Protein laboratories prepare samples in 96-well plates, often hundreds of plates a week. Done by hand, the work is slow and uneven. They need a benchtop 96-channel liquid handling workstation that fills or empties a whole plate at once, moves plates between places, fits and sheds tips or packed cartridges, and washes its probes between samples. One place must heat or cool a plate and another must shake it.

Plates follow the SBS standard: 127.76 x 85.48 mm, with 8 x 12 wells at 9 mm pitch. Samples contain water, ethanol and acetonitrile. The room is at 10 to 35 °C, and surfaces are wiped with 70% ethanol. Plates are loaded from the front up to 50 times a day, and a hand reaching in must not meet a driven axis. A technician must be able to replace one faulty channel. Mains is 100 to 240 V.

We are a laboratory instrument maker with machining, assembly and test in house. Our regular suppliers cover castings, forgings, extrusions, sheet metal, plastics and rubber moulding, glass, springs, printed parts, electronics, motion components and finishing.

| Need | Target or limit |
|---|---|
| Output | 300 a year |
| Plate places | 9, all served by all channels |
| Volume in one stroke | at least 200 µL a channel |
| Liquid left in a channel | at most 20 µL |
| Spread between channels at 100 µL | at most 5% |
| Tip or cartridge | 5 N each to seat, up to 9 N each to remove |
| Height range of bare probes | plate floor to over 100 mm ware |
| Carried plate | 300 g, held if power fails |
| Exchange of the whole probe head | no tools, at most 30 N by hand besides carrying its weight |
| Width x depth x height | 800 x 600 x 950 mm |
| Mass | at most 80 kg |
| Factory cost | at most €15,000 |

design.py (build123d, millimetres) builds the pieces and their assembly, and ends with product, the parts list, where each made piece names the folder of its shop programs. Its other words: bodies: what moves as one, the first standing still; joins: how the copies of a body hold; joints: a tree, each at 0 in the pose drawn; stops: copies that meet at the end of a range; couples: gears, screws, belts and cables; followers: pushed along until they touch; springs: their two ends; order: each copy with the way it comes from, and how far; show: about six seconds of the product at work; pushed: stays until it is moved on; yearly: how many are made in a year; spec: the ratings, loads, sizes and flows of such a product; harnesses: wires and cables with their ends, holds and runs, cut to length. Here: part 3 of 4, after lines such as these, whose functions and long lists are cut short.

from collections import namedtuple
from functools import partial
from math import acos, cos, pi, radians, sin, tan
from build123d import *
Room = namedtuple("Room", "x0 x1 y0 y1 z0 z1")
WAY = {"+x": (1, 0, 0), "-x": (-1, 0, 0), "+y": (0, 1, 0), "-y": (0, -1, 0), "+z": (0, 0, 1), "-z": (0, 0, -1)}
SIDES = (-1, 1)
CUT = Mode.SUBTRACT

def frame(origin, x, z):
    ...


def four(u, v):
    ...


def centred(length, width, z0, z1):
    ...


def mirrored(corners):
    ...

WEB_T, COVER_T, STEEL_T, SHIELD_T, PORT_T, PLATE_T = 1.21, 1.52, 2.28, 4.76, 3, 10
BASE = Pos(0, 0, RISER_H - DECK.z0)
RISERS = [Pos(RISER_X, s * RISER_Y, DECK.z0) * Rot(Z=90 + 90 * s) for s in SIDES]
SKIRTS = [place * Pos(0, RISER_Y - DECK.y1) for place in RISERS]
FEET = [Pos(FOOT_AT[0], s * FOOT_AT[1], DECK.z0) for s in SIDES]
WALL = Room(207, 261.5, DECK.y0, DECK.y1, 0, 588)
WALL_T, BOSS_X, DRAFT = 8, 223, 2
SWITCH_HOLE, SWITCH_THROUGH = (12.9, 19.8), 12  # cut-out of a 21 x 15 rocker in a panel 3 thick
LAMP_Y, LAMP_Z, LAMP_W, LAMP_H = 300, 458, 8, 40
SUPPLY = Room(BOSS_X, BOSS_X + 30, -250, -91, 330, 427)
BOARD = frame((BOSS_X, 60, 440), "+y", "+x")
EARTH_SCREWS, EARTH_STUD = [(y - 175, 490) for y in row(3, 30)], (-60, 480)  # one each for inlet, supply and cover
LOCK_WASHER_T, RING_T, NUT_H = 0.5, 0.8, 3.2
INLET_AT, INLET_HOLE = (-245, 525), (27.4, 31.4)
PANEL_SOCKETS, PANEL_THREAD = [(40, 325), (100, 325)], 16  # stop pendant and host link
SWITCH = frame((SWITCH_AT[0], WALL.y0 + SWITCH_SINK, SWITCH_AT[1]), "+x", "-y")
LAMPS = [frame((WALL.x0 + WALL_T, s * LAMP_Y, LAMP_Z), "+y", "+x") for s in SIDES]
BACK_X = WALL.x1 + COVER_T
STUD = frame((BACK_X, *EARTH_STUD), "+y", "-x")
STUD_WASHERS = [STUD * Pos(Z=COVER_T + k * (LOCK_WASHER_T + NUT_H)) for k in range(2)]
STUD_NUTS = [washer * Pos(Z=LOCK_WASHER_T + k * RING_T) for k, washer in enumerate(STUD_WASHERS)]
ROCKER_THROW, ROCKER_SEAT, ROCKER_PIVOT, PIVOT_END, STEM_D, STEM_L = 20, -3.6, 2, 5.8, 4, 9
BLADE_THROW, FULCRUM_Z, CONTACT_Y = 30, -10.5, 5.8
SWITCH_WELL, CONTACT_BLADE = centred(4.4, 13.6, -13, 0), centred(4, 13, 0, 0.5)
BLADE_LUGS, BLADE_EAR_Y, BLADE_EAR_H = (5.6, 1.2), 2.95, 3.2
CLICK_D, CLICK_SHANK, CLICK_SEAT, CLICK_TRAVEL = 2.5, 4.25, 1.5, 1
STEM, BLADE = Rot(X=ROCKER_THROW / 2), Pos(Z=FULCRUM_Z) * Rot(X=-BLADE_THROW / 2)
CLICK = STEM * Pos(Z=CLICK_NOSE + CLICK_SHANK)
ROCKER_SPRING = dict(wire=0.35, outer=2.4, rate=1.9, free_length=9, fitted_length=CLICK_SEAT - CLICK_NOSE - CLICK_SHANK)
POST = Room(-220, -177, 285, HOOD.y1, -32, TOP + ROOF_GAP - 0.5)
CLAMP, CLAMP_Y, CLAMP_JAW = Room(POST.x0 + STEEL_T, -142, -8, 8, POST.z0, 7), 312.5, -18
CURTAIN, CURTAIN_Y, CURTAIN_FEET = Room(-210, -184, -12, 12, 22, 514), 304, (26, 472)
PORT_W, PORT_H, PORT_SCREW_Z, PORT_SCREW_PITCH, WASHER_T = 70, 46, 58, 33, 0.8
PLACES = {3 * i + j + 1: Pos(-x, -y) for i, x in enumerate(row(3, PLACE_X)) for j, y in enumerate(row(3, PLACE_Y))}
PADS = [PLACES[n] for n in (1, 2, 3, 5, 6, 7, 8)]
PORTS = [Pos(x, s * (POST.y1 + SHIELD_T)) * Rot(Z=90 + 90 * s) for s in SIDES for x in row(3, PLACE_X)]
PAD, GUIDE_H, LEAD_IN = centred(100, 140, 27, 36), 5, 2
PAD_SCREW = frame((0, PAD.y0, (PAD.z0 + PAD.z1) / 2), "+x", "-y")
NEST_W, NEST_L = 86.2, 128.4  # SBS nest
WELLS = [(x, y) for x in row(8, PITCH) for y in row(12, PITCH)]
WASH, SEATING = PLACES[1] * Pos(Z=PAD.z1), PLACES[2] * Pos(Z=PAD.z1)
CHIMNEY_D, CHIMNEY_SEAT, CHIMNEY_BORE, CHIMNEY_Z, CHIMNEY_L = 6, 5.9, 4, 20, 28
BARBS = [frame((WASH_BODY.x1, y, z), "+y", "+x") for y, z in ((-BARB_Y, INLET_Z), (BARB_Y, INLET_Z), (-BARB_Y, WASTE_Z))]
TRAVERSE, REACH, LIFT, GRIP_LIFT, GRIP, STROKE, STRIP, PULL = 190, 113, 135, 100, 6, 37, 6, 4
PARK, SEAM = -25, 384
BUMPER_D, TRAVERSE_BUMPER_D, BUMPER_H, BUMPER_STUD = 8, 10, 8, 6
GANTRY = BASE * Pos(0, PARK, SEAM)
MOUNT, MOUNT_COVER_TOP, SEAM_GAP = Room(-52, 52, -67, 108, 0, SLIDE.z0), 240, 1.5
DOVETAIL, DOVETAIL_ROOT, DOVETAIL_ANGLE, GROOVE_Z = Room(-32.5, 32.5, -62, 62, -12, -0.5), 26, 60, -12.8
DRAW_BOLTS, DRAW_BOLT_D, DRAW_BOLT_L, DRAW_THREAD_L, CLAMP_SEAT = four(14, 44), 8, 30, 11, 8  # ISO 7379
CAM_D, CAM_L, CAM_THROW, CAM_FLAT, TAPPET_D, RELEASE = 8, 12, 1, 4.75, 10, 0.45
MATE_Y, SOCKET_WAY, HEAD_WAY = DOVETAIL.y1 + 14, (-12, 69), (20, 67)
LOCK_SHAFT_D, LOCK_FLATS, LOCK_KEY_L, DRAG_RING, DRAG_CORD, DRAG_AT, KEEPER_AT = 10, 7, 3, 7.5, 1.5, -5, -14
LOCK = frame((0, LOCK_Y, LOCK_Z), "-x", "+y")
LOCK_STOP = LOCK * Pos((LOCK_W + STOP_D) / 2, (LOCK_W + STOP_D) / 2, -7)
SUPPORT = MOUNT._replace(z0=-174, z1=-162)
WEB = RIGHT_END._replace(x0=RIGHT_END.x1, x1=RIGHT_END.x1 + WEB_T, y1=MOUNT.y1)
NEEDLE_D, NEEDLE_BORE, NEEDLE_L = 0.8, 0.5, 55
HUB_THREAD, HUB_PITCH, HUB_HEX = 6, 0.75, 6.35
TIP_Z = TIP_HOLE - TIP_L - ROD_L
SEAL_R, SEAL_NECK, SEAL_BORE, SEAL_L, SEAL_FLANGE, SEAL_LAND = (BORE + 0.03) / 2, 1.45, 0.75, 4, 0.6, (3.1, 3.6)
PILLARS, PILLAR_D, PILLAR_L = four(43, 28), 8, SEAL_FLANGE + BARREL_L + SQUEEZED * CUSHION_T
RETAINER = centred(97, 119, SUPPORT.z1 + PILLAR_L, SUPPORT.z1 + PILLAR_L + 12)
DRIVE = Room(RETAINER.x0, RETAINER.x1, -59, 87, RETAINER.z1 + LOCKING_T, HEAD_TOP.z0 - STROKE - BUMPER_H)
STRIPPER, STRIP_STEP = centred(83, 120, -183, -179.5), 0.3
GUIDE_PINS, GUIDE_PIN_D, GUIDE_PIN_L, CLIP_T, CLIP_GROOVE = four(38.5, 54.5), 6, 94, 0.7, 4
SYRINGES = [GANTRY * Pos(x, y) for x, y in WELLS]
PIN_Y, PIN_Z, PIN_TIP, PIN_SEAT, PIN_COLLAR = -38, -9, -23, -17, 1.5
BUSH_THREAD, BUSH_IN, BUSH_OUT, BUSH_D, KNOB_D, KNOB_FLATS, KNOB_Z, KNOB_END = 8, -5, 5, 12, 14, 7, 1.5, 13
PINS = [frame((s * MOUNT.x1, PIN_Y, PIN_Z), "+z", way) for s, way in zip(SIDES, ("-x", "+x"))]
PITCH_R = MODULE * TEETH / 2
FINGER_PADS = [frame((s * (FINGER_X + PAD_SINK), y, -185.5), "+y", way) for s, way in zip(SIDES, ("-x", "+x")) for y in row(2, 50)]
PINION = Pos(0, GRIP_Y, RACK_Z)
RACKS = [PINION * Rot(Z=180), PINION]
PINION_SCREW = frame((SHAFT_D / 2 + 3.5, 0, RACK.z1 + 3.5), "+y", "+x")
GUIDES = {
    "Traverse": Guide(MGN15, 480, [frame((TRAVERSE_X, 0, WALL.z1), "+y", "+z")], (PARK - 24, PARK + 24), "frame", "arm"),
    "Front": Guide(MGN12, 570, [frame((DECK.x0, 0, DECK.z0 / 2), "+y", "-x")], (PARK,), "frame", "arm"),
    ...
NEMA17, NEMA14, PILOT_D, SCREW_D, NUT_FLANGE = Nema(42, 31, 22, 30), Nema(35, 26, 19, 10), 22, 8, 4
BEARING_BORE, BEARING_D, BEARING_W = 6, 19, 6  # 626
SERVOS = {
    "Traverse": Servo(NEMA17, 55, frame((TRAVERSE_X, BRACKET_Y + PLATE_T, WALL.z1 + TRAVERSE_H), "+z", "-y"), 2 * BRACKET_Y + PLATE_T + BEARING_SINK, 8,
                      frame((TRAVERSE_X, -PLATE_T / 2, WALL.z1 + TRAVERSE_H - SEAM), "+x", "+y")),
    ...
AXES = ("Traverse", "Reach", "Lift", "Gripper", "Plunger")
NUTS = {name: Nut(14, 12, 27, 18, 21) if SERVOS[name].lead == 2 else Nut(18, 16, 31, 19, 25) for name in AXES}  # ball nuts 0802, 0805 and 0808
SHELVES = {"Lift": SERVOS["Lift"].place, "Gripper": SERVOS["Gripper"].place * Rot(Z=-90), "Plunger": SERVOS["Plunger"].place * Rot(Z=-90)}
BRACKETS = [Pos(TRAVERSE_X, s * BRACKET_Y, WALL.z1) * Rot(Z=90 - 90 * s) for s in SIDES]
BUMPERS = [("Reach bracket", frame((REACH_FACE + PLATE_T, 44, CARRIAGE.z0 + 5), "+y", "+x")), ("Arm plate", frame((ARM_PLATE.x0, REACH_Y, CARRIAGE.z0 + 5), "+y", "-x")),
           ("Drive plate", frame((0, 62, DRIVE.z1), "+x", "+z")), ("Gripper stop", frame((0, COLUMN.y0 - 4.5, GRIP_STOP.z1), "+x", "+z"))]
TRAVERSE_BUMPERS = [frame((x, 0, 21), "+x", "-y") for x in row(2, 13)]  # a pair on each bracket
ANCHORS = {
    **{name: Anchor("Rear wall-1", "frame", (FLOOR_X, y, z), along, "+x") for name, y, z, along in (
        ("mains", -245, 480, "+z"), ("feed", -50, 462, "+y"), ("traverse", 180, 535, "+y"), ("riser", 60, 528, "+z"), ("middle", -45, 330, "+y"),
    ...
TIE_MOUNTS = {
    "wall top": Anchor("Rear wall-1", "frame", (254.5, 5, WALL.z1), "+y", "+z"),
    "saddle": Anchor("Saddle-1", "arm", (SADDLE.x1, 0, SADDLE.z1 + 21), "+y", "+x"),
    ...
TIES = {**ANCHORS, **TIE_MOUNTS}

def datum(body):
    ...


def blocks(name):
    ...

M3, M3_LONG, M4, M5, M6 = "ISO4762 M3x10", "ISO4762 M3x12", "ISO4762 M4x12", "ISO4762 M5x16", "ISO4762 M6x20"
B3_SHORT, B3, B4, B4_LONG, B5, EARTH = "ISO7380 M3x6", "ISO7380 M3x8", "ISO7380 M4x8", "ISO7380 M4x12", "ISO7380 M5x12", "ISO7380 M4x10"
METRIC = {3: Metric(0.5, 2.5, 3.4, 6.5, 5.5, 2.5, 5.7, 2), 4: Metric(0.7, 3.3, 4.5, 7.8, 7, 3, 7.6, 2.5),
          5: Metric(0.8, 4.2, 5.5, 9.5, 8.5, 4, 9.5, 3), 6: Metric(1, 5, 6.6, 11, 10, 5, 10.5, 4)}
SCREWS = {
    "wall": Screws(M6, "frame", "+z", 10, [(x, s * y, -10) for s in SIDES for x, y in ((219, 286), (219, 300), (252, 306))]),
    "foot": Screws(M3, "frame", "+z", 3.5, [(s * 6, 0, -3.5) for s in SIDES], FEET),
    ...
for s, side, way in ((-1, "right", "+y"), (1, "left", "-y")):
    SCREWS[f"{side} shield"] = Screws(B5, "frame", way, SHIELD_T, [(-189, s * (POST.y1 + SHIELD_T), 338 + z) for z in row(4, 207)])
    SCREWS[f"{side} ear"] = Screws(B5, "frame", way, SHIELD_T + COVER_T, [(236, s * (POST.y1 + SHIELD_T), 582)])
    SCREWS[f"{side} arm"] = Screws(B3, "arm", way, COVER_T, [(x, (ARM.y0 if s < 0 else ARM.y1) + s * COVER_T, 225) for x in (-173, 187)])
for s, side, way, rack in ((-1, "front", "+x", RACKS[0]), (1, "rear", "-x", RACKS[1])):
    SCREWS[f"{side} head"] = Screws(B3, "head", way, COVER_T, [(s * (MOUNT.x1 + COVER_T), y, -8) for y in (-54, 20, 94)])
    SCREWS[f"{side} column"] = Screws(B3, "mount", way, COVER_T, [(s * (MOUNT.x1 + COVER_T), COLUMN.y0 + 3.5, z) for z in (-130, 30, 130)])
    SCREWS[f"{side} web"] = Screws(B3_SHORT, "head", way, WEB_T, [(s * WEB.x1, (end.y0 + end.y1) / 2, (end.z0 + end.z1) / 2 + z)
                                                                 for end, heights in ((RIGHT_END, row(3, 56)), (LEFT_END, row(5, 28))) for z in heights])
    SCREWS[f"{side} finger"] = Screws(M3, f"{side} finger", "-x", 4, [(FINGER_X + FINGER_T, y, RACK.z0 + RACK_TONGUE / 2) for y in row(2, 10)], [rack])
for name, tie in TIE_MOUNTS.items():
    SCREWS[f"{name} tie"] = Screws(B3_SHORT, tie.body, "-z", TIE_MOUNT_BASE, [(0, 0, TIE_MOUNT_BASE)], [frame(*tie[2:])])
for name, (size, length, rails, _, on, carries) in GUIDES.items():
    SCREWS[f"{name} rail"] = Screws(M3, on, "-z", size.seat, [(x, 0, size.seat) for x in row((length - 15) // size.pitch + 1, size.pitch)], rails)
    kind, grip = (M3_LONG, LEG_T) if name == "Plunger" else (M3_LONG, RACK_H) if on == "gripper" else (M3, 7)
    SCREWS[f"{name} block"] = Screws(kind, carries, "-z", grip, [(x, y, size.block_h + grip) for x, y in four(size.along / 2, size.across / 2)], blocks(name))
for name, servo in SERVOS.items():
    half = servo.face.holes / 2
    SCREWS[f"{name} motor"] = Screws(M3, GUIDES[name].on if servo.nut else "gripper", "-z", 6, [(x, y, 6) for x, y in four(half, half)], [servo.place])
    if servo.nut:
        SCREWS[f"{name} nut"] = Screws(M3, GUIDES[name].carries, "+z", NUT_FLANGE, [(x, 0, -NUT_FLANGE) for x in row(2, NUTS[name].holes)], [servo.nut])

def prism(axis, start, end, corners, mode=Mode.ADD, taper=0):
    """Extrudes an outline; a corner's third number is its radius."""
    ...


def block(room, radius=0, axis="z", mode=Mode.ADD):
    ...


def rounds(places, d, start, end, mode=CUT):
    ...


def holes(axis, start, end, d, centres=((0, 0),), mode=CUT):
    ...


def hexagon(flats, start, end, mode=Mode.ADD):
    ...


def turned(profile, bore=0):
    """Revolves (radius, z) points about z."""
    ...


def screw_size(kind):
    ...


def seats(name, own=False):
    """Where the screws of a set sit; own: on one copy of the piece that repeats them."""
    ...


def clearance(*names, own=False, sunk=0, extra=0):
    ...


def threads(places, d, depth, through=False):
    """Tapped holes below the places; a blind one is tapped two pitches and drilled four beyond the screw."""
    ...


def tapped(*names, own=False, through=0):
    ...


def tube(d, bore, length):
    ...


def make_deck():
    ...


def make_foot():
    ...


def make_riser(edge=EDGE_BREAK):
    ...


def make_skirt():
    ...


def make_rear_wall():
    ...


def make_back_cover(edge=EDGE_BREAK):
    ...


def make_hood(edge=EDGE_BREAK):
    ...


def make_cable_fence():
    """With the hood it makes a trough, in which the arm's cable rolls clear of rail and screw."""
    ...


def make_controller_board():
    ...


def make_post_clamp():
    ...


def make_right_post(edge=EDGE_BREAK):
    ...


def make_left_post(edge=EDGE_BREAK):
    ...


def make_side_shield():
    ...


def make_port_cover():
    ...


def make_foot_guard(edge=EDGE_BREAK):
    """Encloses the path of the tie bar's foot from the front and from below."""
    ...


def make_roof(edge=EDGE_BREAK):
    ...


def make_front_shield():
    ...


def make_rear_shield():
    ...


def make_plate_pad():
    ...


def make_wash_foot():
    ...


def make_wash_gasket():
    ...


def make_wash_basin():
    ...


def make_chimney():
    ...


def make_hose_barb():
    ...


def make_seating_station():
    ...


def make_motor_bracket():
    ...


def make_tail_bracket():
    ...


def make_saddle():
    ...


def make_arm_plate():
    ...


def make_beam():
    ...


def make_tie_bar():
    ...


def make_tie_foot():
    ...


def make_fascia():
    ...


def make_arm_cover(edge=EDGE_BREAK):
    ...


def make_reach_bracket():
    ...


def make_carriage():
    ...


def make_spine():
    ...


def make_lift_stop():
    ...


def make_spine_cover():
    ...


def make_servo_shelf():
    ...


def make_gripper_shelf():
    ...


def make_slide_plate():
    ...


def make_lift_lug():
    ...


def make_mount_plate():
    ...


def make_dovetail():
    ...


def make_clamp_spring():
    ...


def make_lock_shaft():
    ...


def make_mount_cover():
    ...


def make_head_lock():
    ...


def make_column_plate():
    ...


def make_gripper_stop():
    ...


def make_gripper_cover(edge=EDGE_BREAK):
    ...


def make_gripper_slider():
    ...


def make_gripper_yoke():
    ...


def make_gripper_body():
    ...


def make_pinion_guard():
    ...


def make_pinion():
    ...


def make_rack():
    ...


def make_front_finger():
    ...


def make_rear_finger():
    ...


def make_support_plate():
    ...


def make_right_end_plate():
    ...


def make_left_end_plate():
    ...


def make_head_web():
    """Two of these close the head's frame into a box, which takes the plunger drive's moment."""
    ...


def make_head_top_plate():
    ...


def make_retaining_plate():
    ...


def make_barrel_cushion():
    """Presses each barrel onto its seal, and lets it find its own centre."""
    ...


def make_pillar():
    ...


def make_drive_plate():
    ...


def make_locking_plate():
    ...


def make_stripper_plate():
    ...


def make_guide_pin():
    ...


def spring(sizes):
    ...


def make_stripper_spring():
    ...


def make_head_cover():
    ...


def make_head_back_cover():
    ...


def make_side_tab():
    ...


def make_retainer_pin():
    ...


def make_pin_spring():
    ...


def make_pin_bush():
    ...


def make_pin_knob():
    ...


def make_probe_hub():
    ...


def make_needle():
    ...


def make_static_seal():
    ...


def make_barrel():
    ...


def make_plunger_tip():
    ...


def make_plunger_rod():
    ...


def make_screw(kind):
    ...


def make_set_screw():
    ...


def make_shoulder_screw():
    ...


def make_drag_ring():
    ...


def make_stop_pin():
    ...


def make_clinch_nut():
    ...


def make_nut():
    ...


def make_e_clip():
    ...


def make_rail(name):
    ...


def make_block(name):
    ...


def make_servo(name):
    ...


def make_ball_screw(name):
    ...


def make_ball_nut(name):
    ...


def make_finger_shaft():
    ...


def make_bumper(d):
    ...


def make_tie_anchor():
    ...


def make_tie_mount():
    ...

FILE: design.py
def make_power_supply():
    with BuildPart() as supply:
        block(SUPPLY)
        block(SUPPLY._replace(x1=BOSS_X + 4, y0=SUPPLY.y0 - 12, y1=SUPPLY.y1 + 12))
        clearance("supply", extra=0.4)
    return supply.part


def snap_in(hole, depth, panel):
    """Body, bezel and catches of a part that snaps into a panel."""
    w, h = hole
    block(centred(w - 0.2, h - 0.2, -depth, 0), 1.5)
    block(centred(w + 3, h + 3, 0, 2), 1.5)
    prism("x", -3, 3, mirrored([(h / 2 + 0.5, -panel), (h / 2 - 0.2, -panel - 4)]))


def make_power_switch():
    contact_z = FULCRUM_Z - CONTACT_Y * tan(radians(BLADE_THROW / 2))
    with BuildPart() as switch:
        snap_in(SWITCH_HOLE, 14, 3.1)
        block(centred(10.2, 17, ROCKER_SEAT, 2), mode=CUT)
        block(SWITCH_WELL, mode=CUT)
        block(centred(*[size + 0.3 for size in BLADE_LUGS], SWITCH_WELL.z0, 0), mode=CUT)
        holes("x", -PIVOT_END - 0.2, PIVOT_END + 0.2, ROCKER_PIVOT + 0.1)
        for y, z in ((-CONTACT_Y, contact_z), (0, FULCRUM_Z), (CONTACT_Y, contact_z)):  # fixed contact, common terminal and rest, in one with the case
            prism("x", SWITCH_WELL.x0, SWITCH_WELL.x1, [(y - 0.8, SWITCH_WELL.z0), (y + 0.8, SWITCH_WELL.z0), (y, z)])
    return switch.part


def make_rocker():
    with BuildPart() as rocker:
        prism("x", -5, 5, [(-7.5, 2.2), (-5, -2), (-4, ROCKER_SEAT), (5, -2), (7, 1), (6.5, 5), (0, 3)])
        holes("x", -PIVOT_END, PIVOT_END, ROCKER_PIVOT, mode=Mode.ADD)
        rounds([STEM], STEM_D, -STEM_L, 0, Mode.ADD)
        rounds([STEM], CLICK_D + 0.1, -STEM_L, CLICK_SEAT)
    return rocker.part


def make_rocker_plunger():
    with BuildPart() as plunger:
        holes("z", -CLICK_SHANK, 0, CLICK_D, mode=Mode.ADD)
        with Locations((0, 0, -CLICK_SHANK)):
            Sphere(CLICK_D / 2)
    return plunger.part


def make_rocker_spring():
    return spring(ROCKER_SPRING)


def make_contact_blade():
    with BuildPart() as blade:
        block(CONTACT_BLADE)
        block(centred(*BLADE_LUGS, 0, CONTACT_BLADE.z1))
        for s in SIDES:  # the stem throws a blade that sticks by these ears
            block(CONTACT_BLADE._replace(y0=s * BLADE_EAR_Y, y1=s * (BLADE_EAR_Y + CONTACT_BLADE.z1), z1=BLADE_EAR_H))
    return blade.part


def make_mains_inlet():
    with BuildPart() as inlet:
        snap_in(INLET_HOLE, 19, COVER_T + 0.05)
        prism("z", -14, 2, mirrored([(12, -3), (12, 8), (7, 13)]), CUT)  # IEC 60320 C14
        for x, y in ((-7, 3), (7, 3), (0, 7)):
            block(Room(x - 1, x + 1, y - 2, y + 2, -14, -1 if x else 1))
        block(Room(-11, 11, -14, -6, 2, 3), 1)  # fuse drawer
    return inlet.part


def make_panel_socket():
    with BuildPart() as socket:
        turned([(PANEL_THREAD / 2, -10), (PANEL_THREAD / 2, 0), (6, 0), (6, 12)])
        hexagon(19, 0, 3)
        holes("z", 4, 12, 9)
    return socket.part


def make_socket_nut():
    with BuildPart() as nut:
        hexagon(19, 0, 2.8)
        holes("z", 0, 2.8, PANEL_THREAD)
    return nut.part


def make_status_lamp():
    with BuildPart() as lamp:
        block(centred(LAMP_W - 0.2, LAMP_H - 0.2, -WALL_T, 0), 3)
        block(centred(LAMP_W + 6, LAMP_H + 6, 0, 6), 2)
    return lamp.part


def make_curtain_bar():
    with BuildPart() as bar:
        block(CURTAIN, 3)
    return bar.part


def make_curtain_bracket():
    sleeve, middle = Room(CURTAIN.x0 - 1.5, CURTAIN.x1 + 1.5, CURTAIN.y0 - 1.5, CURTAIN.y1 + 1.5, -6, 44), (CURTAIN.x0 + CURTAIN.x1) / 2
    window = sleeve._replace(z0=-1, z1=39)
    with BuildPart() as bracket:
        block(sleeve, 4.5)
        block(Room(CLAMP.x0, CURTAIN.x0, -8, 8, sleeve.z0, 9))
        holes("y", sleeve.y0 - 1.5, sleeve.y1 + 1.5, 4, [(middle + x, 19 + z) for x, z in four(6, 22.5)], Mode.ADD)  # heads of its clamping screws
        block(CURTAIN._replace(z0=sleeve.z0), 3, mode=CUT)
        for s in SIDES:
            block(window._replace(x0=middle + s * 1.5, x1=middle + s * 10), 2, "y", CUT)
        block(window._replace(x0=middle, y0=-7, y1=7), 2, "x", CUT)
        threads([frame((CLAMP.x0, 0, 0), "+y", "-x")], 4, CURTAIN.x0 - CLAMP.x0, through=True)
    return bracket.part


def make_shaker():
    with BuildPart() as shaker:
        block(PAD._replace(z0=0, z1=24), 3)
        block(Room(24, 40, PAD.y0 - 3, PAD.y0, 6, 15))
        tapped("place", own=True, through=10)
    return shaker.part


def make_shaker_table():
    with BuildPart() as table:
        block(centred(98, 138, 24, 33), 3)
        block(centred(NEST_W, NEST_L, 33, PAD.z1))  # level with the pads
    return table.part


def make_shaker_corner():
    with BuildPart() as corner:
        prism("z", 33, PAD.z1 + GUIDE_H, [(0, 0), (0, -20), (4.8, -20), (4.8, 4.8, 3), (-20, 4.8), (-20, 0)])
        chamfer(corner.edges().group_by(Axis.Z)[-1].sort_by_distance((0, 0, 0))[:2], LEAD_IN)
    return corner.part


def make_thermal_station():
    with BuildPart() as station:
        block(centred(92, 132, 0, PAD.z0), 3)
        block(PAD._replace(z1=PAD.z1 + GUIDE_H), 3)
        block(centred(NEST_W, NEST_L, PAD.z1, PAD.z1 + GUIDE_H), 1, mode=CUT)  # SBS nest
        block(centred(110, 90, PAD.z1, PAD.z1 + GUIDE_H), mode=CUT)
        tapped("place", own=True, through=10)
    return station.part


def make_finger_pad():
    with BuildPart() as pad:
        turned([(3.4, -1.5), (4, 0)])
    return pad.part


def make_head_socket():
    with BuildPart() as socket:
        block(Room(-17, 17, DOVETAIL.y1, MATE_Y, DOVETAIL.z0 + 0.5, DOVETAIL.z1))
        block(Room(-7.1, 7.1, MATE_Y - 5.2, MATE_Y, -9.1, -3.9), mode=CUT)
        clearance("socket", sunk=9)
    return socket.part


def make_head_plug():
    with BuildPart() as plug:
        block(Room(-17, 17, MATE_Y + 0.3, MATE_Y + 11, GROOVE_Z, -2))
        block(Room(-7, 7, MATE_Y - 4.7, MATE_Y + 1, -9, -4))
        clearance("plug", sunk=7)
    return plug.part


def screws(kind):
    screw = make_screw(kind)
    return [datum(group.body) * seat * screw for name, group in SCREWS.items() if group.kind == kind for seat in seats(name)]


def each(piece, places, origin=Pos()):
    return [origin * place * piece for place in places]


def rails(name):
    return each(make_rail(name), GUIDES[name].rails, datum(GUIDES[name].on))


def servo_place(name):
    return datum(SCREWS[f"{name} motor"].body) * SERVOS[name].place


def anchor_place(name):
    return datum(TIES[name].body) * frame(*TIES[name][2:])


BEARINGS = [servo_place(name) * Pos(Z=SERVOS[name].screw) for name in ("Traverse", "Reach")]
CLINCHES = [seat * Pos(Z=-SCREWS[name].grip - STEEL_T) * Rot(X=180) for name in ("right shield", "front shield", "left shield") for seat in seats(name)]
SOCKETS = [BASE * frame((BACK_X, *at), "+y", "+x") for at in PANEL_SOCKETS]
SHAKER_CORNERS = [Pos(x, y) * Rot(Z=a) for (x, y), a in zip(four(NEST_W / 2, NEST_L / 2), (180, 90, 270, 0))]

if __name__ == "__main__":
    assembly = Compound(children=[
        BASE * make_deck(),  # Deck-1
        *each(make_foot(), FEET, BASE),  # Foot
        *each(make_riser(), RISERS, BASE),  # Riser
        *each(make_skirt(), SKIRTS, BASE),  # Skirt
        BASE * make_rear_wall(),  # Rear wall-1
        BASE * make_back_cover(),  # Back cover-1
        BASE * make_hood(),  # Hood-1
        BASE * make_cable_fence(),  # Cable fence-1
        BASE * BOARD * make_controller_board(),  # Controller board-1
        BASE * make_power_supply(),  # Power supply-1
        BASE * SWITCH * make_power_switch(),  # Power switch-1
        BASE * SWITCH * make_rocker(),  # Rocker-1
        BASE * SWITCH * CLICK * make_rocker_plunger(),  # Rocker plunger-1
        BASE * SWITCH * CLICK * make_rocker_spring(),  # Rocker spring-1
        BASE * SWITCH * BLADE * make_contact_blade(),  # Contact blade-1
        BASE * frame((BACK_X, *INLET_AT), "+y", "+x") * make_mains_inlet(),  # Mains inlet-1
        SOCKETS[0] * make_panel_socket(),  # Stop socket-1
        SOCKETS[1] * make_panel_socket(),  # Host socket-1
        *each(make_socket_nut(), [frame((WALL.x1, *at), "+y", "-x") for at in PANEL_SOCKETS], BASE),  # Socket nut
        *each(make_status_lamp(), LAMPS, BASE),  # Status lamp
        *each(make_post_clamp(), SCREWS["clamp"].places, BASE),  # Post clamp
        BASE * make_right_post(),  # Right post-1
        BASE * make_left_post(),  # Left post-1
        *each(make_clinch_nut(), CLINCHES, BASE),  # Clinch nut
        BASE * Pos(0, -CURTAIN_Y) * make_curtain_bar(),  # Curtain receiver-1
        BASE * Pos(0, CURTAIN_Y) * make_curtain_bar(),  # Curtain emitter-1
        *each(make_curtain_bracket(), [Pos(0, -CURTAIN_Y, z) for z in CURTAIN_FEET], BASE),  # Receiver bracket
        *each(make_curtain_bracket(), [Pos(0, CURTAIN_Y, z) for z in CURTAIN_FEET], BASE),  # Emitter bracket
        *each(make_side_shield(), [Pos(), Pos(0, 2 * POST.y1 + SHIELD_T)], BASE),  # Side shield
        *each(make_port_cover(), PORTS, BASE),  # Port cover
        *each(tube(9, 4.3, WASHER_T), [seat * Rot(X=180) for seat in seats("port")], BASE),  # Port washer
        *each(make_nut(), [seat * Pos(Z=-SCREWS["port"].grip) * Rot(X=180) for seat in seats("port")], BASE),  # Port nut
        BASE * make_front_shield(),  # Front shield-1
        BASE * make_foot_guard(),  # Foot guard-1
        BASE * make_roof(),  # Roof-1
        BASE * make_rear_shield(),  # Rear shield-1
        *each(make_plate_pad(), PADS, BASE),  # Plate pad
        *each(make_set_screw(), [BASE * pad * PAD_SCREW for pad in PADS] + [GANTRY * PINION * PINION_SCREW]),  # Set screw
        BASE * WASH * make_wash_foot(),  # Wash foot-1
        BASE * WASH * make_wash_gasket(),  # Wash gasket-1
        BASE * WASH * make_wash_basin(),  # Wash basin-1
        *each(make_chimney(), [Pos(x, y, CHIMNEY_Z) for x, y in WELLS], BASE * WASH),  # Chimney
        *each(make_hose_barb(), BARBS, BASE * WASH),  # Hose barb
        BASE * SEATING * make_seating_station(),  # Seating station-1
        BASE * PLACES[4] * make_thermal_station(),  # Thermal station-1
        BASE * PLACES[9] * make_shaker(),  # Shaker-1
        BASE * PLACES[9] * make_shaker_table(),  # Shaker table-1
        *each(make_shaker_corner(), SHAKER_CORNERS, BASE * PLACES[9]),  # Shaker corner
        *rails("Traverse"),  # Traverse rail
        *rails("Front"),  # Front rail
        *rails("Reach"),  # Reach rail
        *rails("Lift"),  # Lift rail
        *rails("Gripper"),  # Gripper rail
        *rails("Plunger"),  # Plunger rail
        *rails("Front finger"),  # Front finger rail
        *rails("Rear finger"),  # Rear finger rail
        *each(make_block("Traverse"), blocks("Traverse"), GANTRY),  # Traverse block
        *each(make_block("Front"), blocks("Front"), GANTRY),  # Front block
        *each(make_block("Reach"), blocks("Reach"), GANTRY),  # Reach block
        *each(make_block("Lift"), blocks("Lift"), GANTRY),  # Lift block
        *each(make_block("Gripper"), blocks("Gripper"), GANTRY),  # Gripper block
        *each(make_block("Plunger"), blocks("Plunger"), GANTRY),  # Plunger block
        *each(make_block("Front finger"), blocks("Front finger"), GANTRY),  # Front finger block
        *each(make_block("Rear finger"), blocks("Rear finger"), GANTRY),  # Rear finger block
        servo_place("Traverse") * make_servo("Traverse"),  # Traverse motor-1
        servo_place("Reach") * make_servo("Reach"),  # Reach motor-1
        servo_place("Lift") * make_servo("Lift"),  # Lift motor-1
        servo_place("Gripper") * make_servo("Gripper"),  # Gripper motor-1
        servo_place("Plunger") * make_servo("Plunger"),  # Plunger motor-1
        servo_place("Finger") * make_servo("Finger"),  # Finger motor-1
        servo_place("Traverse") * make_ball_screw("Traverse"),  # Traverse ball screw-1
        servo_place("Reach") * make_ball_screw("Reach"),  # Reach ball screw-1
        servo_place("Lift") * make_ball_screw("Lift"),  # Lift ball screw-1
        servo_place("Gripper") * make_ball_screw("Gripper"),  # Gripper ball screw-1
        servo_place("Plunger") * make_ball_screw("Plunger"),  # Plunger ball screw-1
        servo_place("Finger") * make_finger_shaft(),  # Finger shaft-1
        GANTRY * SERVOS["Traverse"].nut * make_ball_nut("Traverse"),  # Traverse ball nut-1
        GANTRY * SERVOS["Reach"].nut * make_ball_nut("Reach"),  # Reach ball nut-1
        GANTRY * SERVOS["Lift"].nut * make_ball_nut("Lift"),  # Lift ball nut-1
        GANTRY * SERVOS["Gripper"].nut * make_ball_nut("Gripper"),  # Gripper ball nut-1
        GANTRY * SERVOS["Plunger"].nut * make_ball_nut("Plunger"),  # Plunger ball nut-1
        *each(tube(BEARING_D, 10.3, BEARING_W), BEARINGS),  # Bearing outer ring
        *each(tube(10.2, BEARING_BORE, BEARING_W), BEARINGS),  # Bearing inner ring
        *each(make_bumper(TRAVERSE_BUMPER_D), [bracket * place for bracket in BRACKETS for place in TRAVERSE_BUMPERS], BASE),  # Traverse bumper
        *each(make_bumper(BUMPER_D), [place for _, place in BUMPERS], GANTRY),  # Bumper
        BASE * BRACKETS[0] * make_tail_bracket(),  # Tail bracket-1
        BASE * BRACKETS[1] * make_motor_bracket(),  # Motor bracket-1
        GANTRY * make_saddle(),  # Saddle-1
        GANTRY * make_arm_plate(),  # Arm plate-1
        GANTRY * make_beam(),  # Beam-1
        GANTRY * make_tie_bar(),  # Tie bar-1
        GANTRY * make_tie_foot(),  # Tie foot-1
        GANTRY * make_fascia(),  # Fascia-1
        GANTRY * make_arm_cover(),  # Arm cover-1
        GANTRY * make_reach_bracket(),  # Reach bracket-1
        GANTRY * make_carriage(),  # Carriage-1
        GANTRY * make_spine(),  # Spine-1
        GANTRY * make_lift_stop(),  # Lift stop-1
        GANTRY * make_spine_cover(),  # Spine cover-1
        *each(make_servo_shelf(), [SHELVES["Lift"], SHELVES["Plunger"]], GANTRY),  # Servo shelf
        GANTRY * make_slide_plate(),  # Slide plate-1
        GANTRY * make_lift_lug(),  # Lift lug-1
        GANTRY * make_mount_plate(),  # Mount plate-1
        GANTRY * make_dovetail(),  # Dovetail-1
        GANTRY * make_head_socket(),  # Head socket-1
        GANTRY * make_mount_cover(),  # Mount cover-1
        GANTRY * LOCK * make_head_lock(),  # Head lock-1
        GANTRY * LOCK * make_lock_shaft(),  # Lock shaft-1
        GANTRY * LOCK * Pos(Z=DRAG_AT) * make_drag_ring(),  # Drag ring-1
        *each(make_clamp_spring(), [Pos(x, y, CLAMP_SEAT) for x, y in DRAW_BOLTS], GANTRY),  # Clamp spring
        *each(make_shoulder_screw(), [Pos(x, y, DOVETAIL.z1) for x, y in DRAW_BOLTS], GANTRY),  # Shoulder screw
        GANTRY * LOCK_STOP * make_stop_pin(),  # Stop pin-1
        GANTRY * make_column_plate(),  # Column plate-1
        GANTRY * make_gripper_cover(),  # Gripper cover-1
        GANTRY * SHELVES["Gripper"] * make_gripper_shelf(),  # Gripper shelf-1
        GANTRY * make_gripper_slider(),  # Gripper slider-1
        GANTRY * make_gripper_yoke(),  # Gripper yoke-1
        GANTRY * make_gripper_stop(),  # Gripper stop-1
        GANTRY * make_pinion_guard(),  # Pinion guard-1
        GANTRY * make_gripper_body(),  # Gripper body-1
        GANTRY * PINION * make_pinion(),  # Pinion-1
        *each(make_rack(), RACKS, GANTRY),  # Rack

        GANTRY * make_front_finger(),  # Front finger-1
        GANTRY * make_rear_finger(),  # Rear finger-1
        *each(make_finger_pad(), FINGER_PADS, GANTRY),  # Finger pad
        GANTRY * make_support_plate(),  # Support plate-1
        GANTRY * make_right_end_plate(),  # Right end plate-1
        GANTRY * make_left_end_plate(),  # Left end plate-1
        *each(make_head_web(), [Pos(X=-WEB.x0 - WEB.x1), Pos()], GANTRY),  # Head web
        GANTRY * make_head_top_plate(),  # Head top plate-1
        GANTRY * make_head_plug(),  # Head plug-1
        GANTRY * make_retaining_plate(),  # Retaining plate-1
        GANTRY * make_barrel_cushion(),  # Barrel cushion-1
        *each(make_pillar(), [Pos(x, y, SUPPORT.z1) for x, y in PILLARS], GANTRY),  # Pillar
        GANTRY * make_drive_plate(),  # Drive plate-1
        GANTRY * make_locking_plate(),  # Locking plate-1
        GANTRY * make_stripper_plate(),  # Stripper plate-1
        *each(make_guide_pin(), [Pos(x, y, STRIPPER.z1) for x, y in GUIDE_PINS], GANTRY),  # Guide pin
        *each(make_e_clip(), [Pos(x, y, RETAINER.z0 - CLIP_T) * Rot(Z=180 * (x > 0)) for x, y in GUIDE_PINS], GANTRY),  # E-clip
        *each(make_stripper_spring(), [Pos(x, y, SUPPORT.z1) for x, y in GUIDE_PINS], GANTRY),  # Stripper spring
        GANTRY * make_head_cover(),  # Head cover-1
        GANTRY * make_head_back_cover(),  # Head back cover-1
        GANTRY * make_side_tab(),  # Side tab-1
        *each(make_retainer_pin(), PINS, GANTRY),  # Retainer pin
        *each(make_pin_spring(), [pin * Pos(Z=PIN_SEAT + PIN_COLLAR) for pin in PINS], GANTRY),  # Pin spring
        *each(make_pin_bush(), PINS, GANTRY),  # Pin bush
        *each(make_pin_knob(), PINS, GANTRY),  # Pin knob
        *each(make_probe_hub(), SYRINGES, Pos(Z=SUPPORT.z1)),  # Probe hub
        *each(make_needle(), SYRINGES, Pos(Z=SUPPORT.z1 + SEAL_L - NEEDLE_L)),  # Needle
        *each(make_static_seal(), SYRINGES, Pos(Z=SUPPORT.z1)),  # Static seal
        *each(make_barrel(), SYRINGES, Pos(Z=SUPPORT.z1 + SEAL_FLANGE)),  # Barrel
        *each(make_plunger_tip(), SYRINGES, Pos(Z=DRIVE.z0 + TIP_Z)),  # Plunger tip
        *each(make_plunger_rod(), SYRINGES, Pos(Z=DRIVE.z0)),  # Plunger rod
        *each(make_tie_anchor(), [anchor_place(name) for name in ANCHORS]),  # Tie anchor
        *each(make_tie_mount(), [anchor_place(name) for name in TIE_MOUNTS]),  # Tie mount
        *screws(M3),  # Cap screw M3x10
        *screws(M3_LONG),  # Cap screw M3x12
        *screws(M4),  # Cap screw M4x12
        *screws(M5),  # Cap screw M5x16
        *screws(M6),  # Cap screw M6x20
        *screws(B3_SHORT),  # Button screw M3x6
        *screws(B3),  # Button screw M3x8
        *screws(B4),  # Button screw M4x8
        *screws(B4_LONG),  # Button screw M4x12
        *screws(B5),  # Button screw M5x12
        *screws(EARTH),  # Earth screw
        BASE * STUD * Rot(X=180) * make_screw(B4_LONG),  # Earth stud-1
        *each(make_nut(), STUD_NUTS, BASE),  # Earth nut
        *each(tube(8, 4.3, LOCK_WASHER_T), [frame((BOSS_X, y, z), "+y", "+x") for y, z in EARTH_SCREWS] + STUD_WASHERS, BASE),  # Earth lock washer
    ])


# Product

def copies(*pieces, n=1):
    return [f"{piece}-{k + 1}" for piece in pieces for k in range(n)]


def screw_name(kind):
    return "Earth screw" if kind == EARTH else ("Cap screw " if kind.startswith("ISO4762") else "Button screw ") + kind.split()[1]


def screws_of(name):
    kind = SCREWS[name].kind
    sets = [key for key, group in SCREWS.items() if group.kind == kind for _ in range(len(group.points) * len(group.places))]
    return [f"{screw_name(kind)}-{k + 1}" for k, key in enumerate(sets) if key == name]


def rails_of(name):
    return copies(f"{name} rail", n=len(GUIDES[name].rails))


def blocks_of(name):
    return copies(f"{name} block", n=len(blocks(name)))


def anchor_copy(name):
    return f"Tie mount-{list(TIE_MOUNTS).index(name) + 1}" if name in TIE_MOUNTS else f"Tie anchor-{list(ANCHORS).index(name) + 1}"


def body(name, *pieces, more=()):
    """The copies of a body, with its anchors, rails, blocks and screws."""
    members = copies(*pieces) + list(more) + [anchor_copy(key) for key, anchor in TIES.items() if anchor.body == name]
    for key, guide in GUIDES.items():
        members += rails_of(key) * (guide.on == name) + blocks_of(key) * (guide.carries == name)
    return members + [copy for key, group in SCREWS.items() if group.body == name for copy in screws_of(key)]


def at(place, x=0, y=0, z=0):
    return [round(v, 3) for v in (place * Pos(x, y, z)).position]


def toward(place, way="+z"):
    return [round(a - b, 3) for a, b in zip(at(place, *WAY[way]), at(place))]


def made(material, finish, *names, **more):
    return {name: {"folder": name.lower().replace(" ", "_"), "material": material, "finish": finish, **more} for name in names}


def bought(what, finish, material, grams, **more):
    return {"bought": what, "finish": finish, "material": material, "grams": grams, **more}


def thread(male, d, pitch, start, end, place=Pos()):
    return {"male": male, "d": d, "pitch": pitch, "from": at(place, z=start), "to": at(place, z=end)}


def nuts_for(name, depth):
    """The tapped holes of a bought unit that take a set of screws."""
    d, grip = screw_size(SCREWS[name].kind)[0], SCREWS[name].grip
    return [thread(False, d, METRIC[d].pitch, -grip, -grip - depth, seat) for seat in seats(name, own=True)]


def put(what, way=None, travel=60):
    what = [what if what[0] == "@" or what[-1].isdigit() else what + "-1"] if isinstance(what, str) else what
    return [{"put": what, "from": WAY[way], "travel": travel} if way else {"put": what}]


def fasten(*names):
    steps = []
    for name in names:
        ways = [toward(seat) for seat in seats(name)]
        steps += [{"put": [copy for copy, w in zip(screws_of(name), ways) if w == list(way)], "from": way, "travel": 45} for way in WAY.values() if list(way) in ways]
    return steps


def fit(what, way, *names, travel=60):
    return put(what, way, travel) + fasten(*names)


def group(name, *steps):
    return [{"group": name, "steps": sum(steps, [])}]


def fit_guide(name, way, end):
    return fit(rails_of(name), way, f"{name} rail") + put(blocks_of(name), end, GUIDES[name].length)


def ties(*which):
    """Fits the tie anchors and mounts of these names or bodies."""
    names = [name for name, tie in TIES.items() if {name, tie.body} & set(which)]
    sets = {way: [anchor_copy(name) for name in names if TIES[name].faces == way] for way in WAY}
    return sum((put(anchors, way, 20) for way, anchors in sets.items() if anchors), []) + fasten(*[f"{name} tie" for name in names if name in TIE_MOUNTS])


def motor(name):
    return copies(f"{name} motor", f"{name} ball screw")


def bearing(n):
    return [f"Bearing outer ring-{n}", f"Bearing inner ring-{n}"]


N = len(WELLS)
GREY, WHITE, SLATE, ALUMINIUM = "#8d8d90 paint", "#f1f1f7 paint", "#7f869c anodised aluminium", "aluminium 6061-T6"
SERVO_NAMES = {name: f"integrated servo motor NEMA {17 if s.face == NEMA17 else 14} 24 V {s.face.watts} W, absolute encoder"
                     + ", brake" * (name in ("Lift", "Gripper", "Finger")) + (f", ball screw 8x{s.lead} x {s.screw}" if s.nut else "") for name, s in SERVOS.items()}
GUIDE_NAMES = {name: f"linear ball guide {g.size.name} x {g.length}" for name, g in GUIDES.items()}
CURTAIN_NAMES = {"receiver": "safety light curtain receiver 450 mm 24 V 3 W, two monitored outputs", "emitter": "safety light curtain emitter 450 mm 24 V 2 W"}
SHAKER = "orbital microplate shaker 24 V 10 W"
ROCKER_SWITCH = "rocker switch 250 V 6 A, snap-in, 4 N; plunger spring {rate} N/mm, free length {free_length}".format(**ROCKER_SPRING)

PIECES = {
    **made("aluminium tooling plate", GREY, "Deck", "Tie bar"),
    **made("aluminium A356", GREY, "Rear wall"),
    **made("steel DC01", GREY, "Riser", "Skirt", "Right post", "Left post"),
    **made("aluminium 5052-H32", GREY, "Back cover", "Foot guard"),
    **made("aluminium 5052-H32", WHITE, "Hood", "Roof", "Fascia", "Arm cover", "Spine cover", "Mount cover", "Gripper cover", "Head cover", "Head back cover"),
    **made("PC", "clear", "Side shield", "Port cover", "Front shield", "Rear shield"),  # dipped in a solvent-resistant hard coat once cut and drilled
    **made("aluminium 5052-H32", "aluminium", "Cable fence", "Head web", "Pinion guard"),
    **made(ALUMINIUM, SLATE, "Plate pad", "Post clamp"),
    **made(ALUMINIUM, GREY, "Foot", "Tie foot", "Side tab"),
    **made(ALUMINIUM, "#8d8d90 anodised aluminium", "Head lock", "Front finger", "Rear finger", "Stripper plate"),
    **made(ALUMINIUM, "aluminium", "Tail bracket", "Motor bracket", "Saddle", "Arm plate", "Beam", "Reach bracket", "Carriage", "Spine", "Lift stop", "Servo shelf",
           "Slide plate", "Lift lug", "Mount plate", "Column plate", "Gripper shelf", "Gripper slider", "Gripper yoke", "Gripper stop", "Gripper body",
           "Right end plate", "Left end plate", "Retaining plate", "Pillar", "Drive plate"),
    **made(ALUMINIUM, "aluminium", "Support plate", threads=[thread(False, HUB_THREAD, HUB_PITCH, SUPPORT.z0, SUPPORT.z1, Pos(x, y)) for x, y in WELLS]),
    **made(ALUMINIUM, "aluminium", "Head top plate", threads=[thread(False, BUSH_THREAD, 1, 0, BUSH_IN - 2, pin) for pin in PINS]),
    **made("stainless steel 304", "stainless steel", "Locking plate", "Stripper spring", "Pin spring"),
    **made("spring steel", "zinc steel", "Clamp spring"),
    **made("bronze CuAl10", "bronze", "Lock shaft"),
    **made("stainless steel 303", "stainless steel", "Dovetail", "Guide pin", "Rack"),
    **made("stainless steel 303", "stainless steel", "Retainer pin", threads=[thread(True, 3, 0.5, KNOB_Z, KNOB_Z + 4)]),
    **made("stainless steel 303", "stainless steel", "Pin knob", threads=[thread(False, 3, 0.5, KNOB_Z, KNOB_Z + 5)]),
    **made("brass C360", "nickel", "Pin bush", threads=[thread(True, BUSH_THREAD, 1, BUSH_IN, 0)]),
    **made("brass C360", "brass", "Pinion"),
    **made("stainless steel 316", "stainless steel", "Needle", "Plunger rod"),
    **made("PEEK", "#a8957c plastic", "Probe hub", threads=[thread(True, HUB_THREAD, HUB_PITCH, 0, SUPPORT.z0 - SUPPORT.z1)]),
    **made("PTFE", "white plastic", "Static seal"),
    **made("PTFE", "white plastic", "Plunger tip", set=True),
    **made("silicone", "#e9e8e0 plastic", "Barrel cushion", "Wash gasket"),
    **made("borosilicate glass 3.3", "clear", "Barrel"),
    **made("PP", "#e9e8e0 plastic", "Wash foot", "Wash basin", "Chimney", "Hose barb"),
    **made("acetal (POM)", "#4d4644 plastic", "Seating station"),
    **made("FR4", "green plastic", "Controller board"),
    **{screw_name(kind): {"bought": kind, "finish": "stainless steel"} for kind in (M3, M3_LONG, M4, M5, M6, B3_SHORT, B3, B4, B4_LONG, B5, EARTH)},
    "Earth stud": {"bought": B4_LONG}, "Earth nut": {"bought": "ISO4032 M4"}, "Earth lock washer": bought("serrated lock washer for M4", "stainless steel", "stainless steel", 0.1),
    "Set screw": {"bought": "ISO4026 M3x4"}, "Port nut": {"bought": "ISO4032 M4", "finish": "stainless steel"}, "Clinch nut": {"bought": "CLINCH M5"}, "E-clip": {"bought": "DIN6799 4"},
    "Port washer": {"bought": "ISO7089 M4", "finish": "stainless steel"}, "Drag ring": {"bought": f"ORING {DRAG_RING}x{DRAG_CORD}"},
    "Stop pin": {"bought": "ISO2338 4x12"}, "Finger pad": {"bought": "FOOT 8x1.5"},
    "Bearing outer ring": {"bought": "BEARING 626"}, "Bearing inner ring": {"bought": "BEARING 626"},
    "Shoulder screw": bought("shoulder screw ISO 7379 8 x 30, M6, thread lock", "blackened steel", "steel", 19, threads=[thread(True, 6, 1, 0, -DRAW_THREAD_L)]),
    **{name: bought(f"urethane stud bumper {d} x {BUMPER_H}, M4", "black plastic", "cast polyurethane", 2, threads=[thread(True, 4, 0.7, 0, -BUMPER_STUD)])
       for name, d in (("Bumper", BUMPER_D), ("Traverse bumper", TRAVERSE_BUMPER_D))},
    "Tie anchor": bought("self-adhesive cable tie anchor 10 x 10", "white plastic", "PA6", 0.4),
    "Tie mount": bought("screw-on cable tie mount 10 x 10 for M3", "white plastic", "PA6", 0.5),
    **{f"{name} rail": bought(GUIDE_NAMES[name], "steel", "steel", round(g.length * g.size.width * g.size.height * 0.007)) for name, g in GUIDES.items()},
    **{f"{name} block": bought(GUIDE_NAMES[name], "steel", "steel", g.size.grams, threads=nuts_for(f"{name} block", 4)) for name, g in GUIDES.items()},
    **{f"{name} motor": bought(SERVO_NAMES[name], "black paint", "steel", round(s.length * s.face.width ** 2 * 0.004),
                               threads=nuts_for(f"{name} motor", 5)) for name, s in SERVOS.items()},
    **{f"{name} ball screw": bought(SERVO_NAMES[name], "steel", "steel", round(SERVOS[name].screw * 0.35),
                                    threads=[thread(True, SCREW_D, SERVOS[name].lead, 4, SERVOS[name].screw)]) for name in AXES},
    **{f"{name} ball nut": bought(f"flanged ball nut 8x{SERVOS[name].lead}", "steel", "steel", 20 if SERVOS[name].lead == 2 else 40,
                                  threads=[thread(False, SCREW_D, SERVOS[name].lead, -NUT_FLANGE, NUTS[name].body)]) for name in AXES},
    "Finger shaft": bought(SERVO_NAMES["Finger"], "steel", "steel", 6),
    "Power supply": bought("enclosed power supply 100-240 V to 24 V 150 W, covered terminals, on its mounting brackets", "aluminium", "aluminium", 480),
    "Power switch": bought(ROCKER_SWITCH, "black plastic", "PA6", 4), "Rocker": bought(ROCKER_SWITCH, "black plastic", "PA6", 1),
    "Rocker plunger": bought(ROCKER_SWITCH, "white plastic", "PA6", 0.03), "Rocker spring": bought(ROCKER_SWITCH, "steel", "spring steel", 0.05),
    "Contact blade": bought(ROCKER_SWITCH, "silver", "brass", 0.3),
    "Mains inlet": bought("mains inlet C14 with fuse drawer T3.15 A, snap-in", "black plastic", "PA6", 15),
    **{name: bought(f"panel socket M12 {kind} with leads, front mounting M16 x 1.5", "nickel", "brass", 16, threads=[thread(True, PANEL_THREAD, 1.5, 0, -10)])
       for name, kind in (("Stop socket", "8-pin A-coded"), ("Host socket", "5-pin B-coded"))},
    "Socket nut": bought("panel lock nut M16 x 1.5", "nickel", "brass", 3, threads=[thread(False, PANEL_THREAD, 1.5, 0, 2.8)]),
    "Status lamp": bought("LED light bar 24 V 0.5 W with leads", "#dfe8ff plastic", "PC", 6),
    "Head socket": bought("floating blind-mate socket 4-pin 7.5 A with leads", "black plastic", "PBT", 6),
    "Head plug": bought("blind-mate plug 4-pin 7.5 A with leads", "black plastic", "PBT", 6),
    **{f"Curtain {name}": bought(unit, "black paint", "aluminium", 400) for name, unit in CURTAIN_NAMES.items()},
    **{f"{name.title()} bracket": bought(unit, "zinc steel", "steel", 35, threads=[thread(False, 4, 0.7, CLAMP.x0, CURTAIN.x0, Rot(Y=90))]) for name, unit in CURTAIN_NAMES.items()},
    "Shaker": bought(SHAKER, "#857c68 paint", "aluminium", 900, threads=nuts_for("place", 10)),
    "Shaker table": bought(SHAKER, "aluminium", "aluminium", 200),
    "Shaker corner": bought(SHAKER, "#2c3c8c plastic", "acetal (POM)", 3),
    "Thermal station": bought("thermoelectric plate station 4-110 C with sensor and thermal fuse", "#4a4b58 paint", "aluminium", 1000, threads=nuts_for("place", 10)),
}

BODIES = {
    "frame": [],
    "rocker": ["Rocker-1", "Rocker spring-1"],
    "rocker plunger": ["Rocker plunger-1"],
    "contact blade": ["Contact blade-1"],
    "arm": body("arm", "Saddle", "Arm plate", "Beam", "Tie bar", "Tie foot", "Fascia", "Arm cover", "Reach bracket", "Reach motor", "Traverse ball nut",
                more=["Bearing outer ring-2", "Bumper-1", "Bumper-2"]),
    "carriage": body("carriage", "Carriage", "Spine", "Lift stop", "Spine cover", "Servo shelf", "Lift motor", "Reach ball nut"),
    "mount": body("mount", "Slide plate", "Lift lug", "Lift ball nut", "Mount plate", "Mount cover", "Stop pin", "Column plate", "Gripper cover", "Gripper shelf",
                  "Gripper stop", "Gripper motor", more=["Bumper-4"] + copies("Clamp spring", n=4)),
    "lock": body("lock", "Head lock", "Lock shaft", "Drag ring"),
    "dovetail": body("dovetail", "Dovetail", "Head socket", more=copies("Shoulder screw", n=4)),
    "gripper": body("gripper", "Gripper slider", "Gripper yoke", "Gripper ball nut", "Gripper body", "Pinion guard", "Finger motor"),
    "pinion": ["Pinion-1", "Finger shaft-1", "Set screw-8"],
    "front finger": body("front finger", "Front finger", more=["Rack-1", "Finger pad-1", "Finger pad-2"]),
    "rear finger": body("rear finger", "Rear finger", more=["Rack-2", "Finger pad-3", "Finger pad-4"]),
    "head": body("head", "Support plate", "Right end plate", "Left end plate", "Head top plate", "Head plug", "Retaining plate", "Barrel cushion", "Head cover",
                 "Head back cover", "Side tab", "Plunger motor", more=["Servo shelf-2"] + copies("Pillar", "Stripper spring", n=4)
                 + copies("Head web", "Pin bush", "Pin spring", n=2) + copies("Probe hub", "Needle", "Static seal", "Barrel", n=N)),
    "plungers": body("plungers", "Drive plate", "Locking plate", "Plunger ball nut", more=["Bumper-3"] + copies("Plunger tip", "Plunger rod", n=N)),
    "stripper": body("stripper", "Stripper plate", more=copies("Guide pin", "E-clip", n=4)),
    "front pin": ["Retainer pin-1", "Pin knob-1"],
    "rear pin": ["Retainer pin-2", "Pin knob-2"],
    **{f"{name.lower()} screw": [f"{name} ball screw-1"] + [f"Bearing inner ring-{k + 1}"] * (k < 2) for k, name in enumerate(AXES)},
}

JOINS = [
    *[[f"{a}-{k + 1}", f"{b}-{k + 1}", how] for k in range(N) for a, b, how in (
        ("Probe hub", "Needle", "overmould"), ("Static seal", "Needle", "press"), ("Static seal", "Barrel", "press"), ("Plunger tip", "Plunger rod", "crimp"))],
    *[[chimney, "Wash basin-1", "press"] for chimney in copies("Chimney", n=N)],
    *[[barb, "Wash basin-1", "weld"] for barb in copies("Hose barb", n=3)],  # spin weld
    ["Barrel cushion-1", "Retaining plate-1", "glue"],  # self-adhesive sheet
    ["Wash foot-1", "Plate pad-1", "rests"],  # lifts out as far as its hoses allow
    ["Seating station-1", "Plate pad-2", "rests"],  # lifted over the guides, it leaves by the front
    *[[nut, "Right post-1" if k < 6 else "Left post-1", "press"] for k, nut in enumerate(copies("Clinch nut", n=12))],
    ["Bearing inner ring-1", "Traverse ball screw-1", "press"], ["Bearing inner ring-2", "Reach ball screw-1", "press"],
    ["Stop pin-1", "Mount plate-1", "press"], ["Fascia-1", "Tie bar-1", "glue"], ["Power switch-1", "Rear wall-1", "snap"],
    ["Mains inlet-1", "Back cover-1", "snap"],
    *[[f"Pin knob-{k}", f"Retainer pin-{k}", "glue"] for k in (1, 2)],  # permanent thread lock
    *[[anchor_copy(name), anchor.on, "glue"] for name, anchor in ANCHORS.items()],
    *[[lamp, "Rear wall-1", "glue"] for lamp in copies("Status lamp", n=2)],
    *[[pad, "Front finger-1" if k < 2 else "Rear finger-1", "glue"] for k, pad in enumerate(copies("Finger pad", n=4))],
]


def joint(name, kind, on, moves, place, axis, travel=None, **more):
    return {"name": name, "type": kind, "on": on, "moves": moves, "at": at(place), "axis": toward(place, axis), **({"range": travel} if travel else {}), **more}


def axis_joint(name, **more):
    return joint(name.lower(), "slide", GUIDES[name].on, GUIDES[name].carries, GANTRY * blocks(name)[0], "+x", TRAVELS[name], **more)


def advance(name):
    """Millimetres of an axis for each degree of its right-handed ball screw."""
    return -sum(toward(SERVOS[name].place)) * SERVOS[name].lead / 360


def drive(**places):
    return {f"{name} screw": round(mm / advance(name.title())) for name, mm in places.items()}


TRAVELS = {"Traverse": [-TRAVERSE - PARK, TRAVERSE - PARK], "Reach": [-REACH, REACH], "Lift": [-LIFT, 1], "Gripper": [-GRIP_LIFT, 1], "Plunger": [0, STROKE]}
GRIP_TURN = round(GRIP / radians(PITCH_R), 1)
HEAD_OFF = MATE_Y - MOUNT.y0 + 2
UNLOCKED = {"head lock": 90, "front pin.slide": PULL, "rear pin.slide": PULL}
JOINTS = [
    axis_joint("Traverse"),
    axis_joint("Reach"),
    axis_joint("Lift", holds_by=motor("Lift")),
    axis_joint("Gripper", holds_by=motor("Gripper")),
    joint("head lock", "hinge", "mount", "lock", GANTRY * LOCK, "+z", [0, 90], holds_by=["Drag ring-1", "Mount plate-1"]),
    joint("dovetail", "slide", "mount", "dovetail", GANTRY * Pos(*DRAW_BOLTS[0]), "+z", [CAM_FLAT - RELEASE - CAM_D / 2 - CAM_THROW, 0]),
    joint("head", "slide", "dovetail", "head", GANTRY, "+y", [0, HEAD_OFF], comes_out=True, after=UNLOCKED),
    axis_joint("Plunger", holds_by=["Plunger tip-1", "Barrel-1"]),  # the drag of all 96 tips
    joint("stripper", "slide", "head", "stripper", GANTRY * Pos(*GUIDE_PINS[0], SUPPORT.z1), "+z", [-STRIP, 0]),
    *[joint(name, "turn-slide", "head", name, GANTRY * pin, "+z", {"slide": [0, PULL], "turn": [0, 90]}, after={f"{name}.slide": PULL}) for name, pin in zip(("front pin", "rear pin"), PINS)],
    *[joint(f"{name.lower()} screw", "hinge", GUIDES[name].on, f"{name.lower()} screw", servo_place(name), "+z",
            sorted(round(mm / advance(name)) for mm in TRAVELS[name])) for name in AXES],
    joint("pinion", "hinge", "gripper", "pinion", GANTRY * PINION, "-z", [0, GRIP_TURN], after=drive(gripper=-GRIP_LIFT),  # an interlock in software
          holds_by=copies("Finger motor", "Finger shaft")),
    *[joint(name, "slide", "gripper", name, GANTRY * rack * Pos(0, -PITCH_R), "-x", [0, GRIP]) for name, rack in zip(("front finger", "rear finger"), RACKS)],
    joint("rocker", "hinge", "frame", "rocker", BASE * SWITCH, "-x", [0, ROCKER_THROW]),
    joint("rocker plunger", "slide", "rocker", "rocker plunger", BASE * SWITCH * CLICK, "+z", [0, CLICK_TRAVEL]),
    joint("contact blade", "hinge", "frame", "contact blade", BASE * SWITCH * BLADE, "+x", [0, BLADE_THROW]),
]

STOPS = [{"joint": name, "at": value, "between": [a, b]} for name, value, a, b in (
    ("traverse", -TRAVERSE - PARK, "Saddle-1", "Traverse bumper-1"), ("traverse", TRAVERSE - PARK, "Saddle-1", "Traverse bumper-3"),
    ("reach", -REACH, "Carriage-1", "Bumper-1"), ("reach", REACH, "Carriage-1", "Bumper-2"),
    ("lift", -LIFT, "Lift lug-1", "Lift stop-1"), ("lift", 1, "Lift lug-1", "Servo shelf-1"),
    ("gripper", -GRIP_LIFT, "Gripper yoke-1", "Bumper-4"), ("gripper", 1, "Gripper yoke-1", "Gripper shelf-1"),
    ("plunger", 0, "Locking plate-1", "Retaining plate-1"), ("plunger", STROKE, "Bumper-3", "Head top plate-1"),
    ("stripper", 0, "E-clip-1", "Retaining plate-1"), ("head", 0, "Head top plate-1", "Column plate-1"), ("dovetail", 0, "Head top plate-1", "Mount plate-1"),
    ("rocker", 0, "Rocker-1", "Power switch-1"), ("rocker", ROCKER_THROW, "Rocker-1", "Power switch-1"),
    ("head lock", 0, "Head lock-1", "Stop pin-1"), ("head lock", 90, "Head lock-1", "Stop pin-1"))]

COUPLES = [
    *[{"follows": name.lower(), "drive": f"{name.lower()} screw", "ratio": advance(name), "between": [f"{name} ball nut-1", f"{name} ball screw-1"]} for name in AXES],
    *[{"follows": name, "drive": "pinion", "ratio": radians(PITCH_R), "between": [f"Rack-{k + 1}", "Pinion-1"]} for k, name in enumerate(("front finger", "rear finger"))],
]
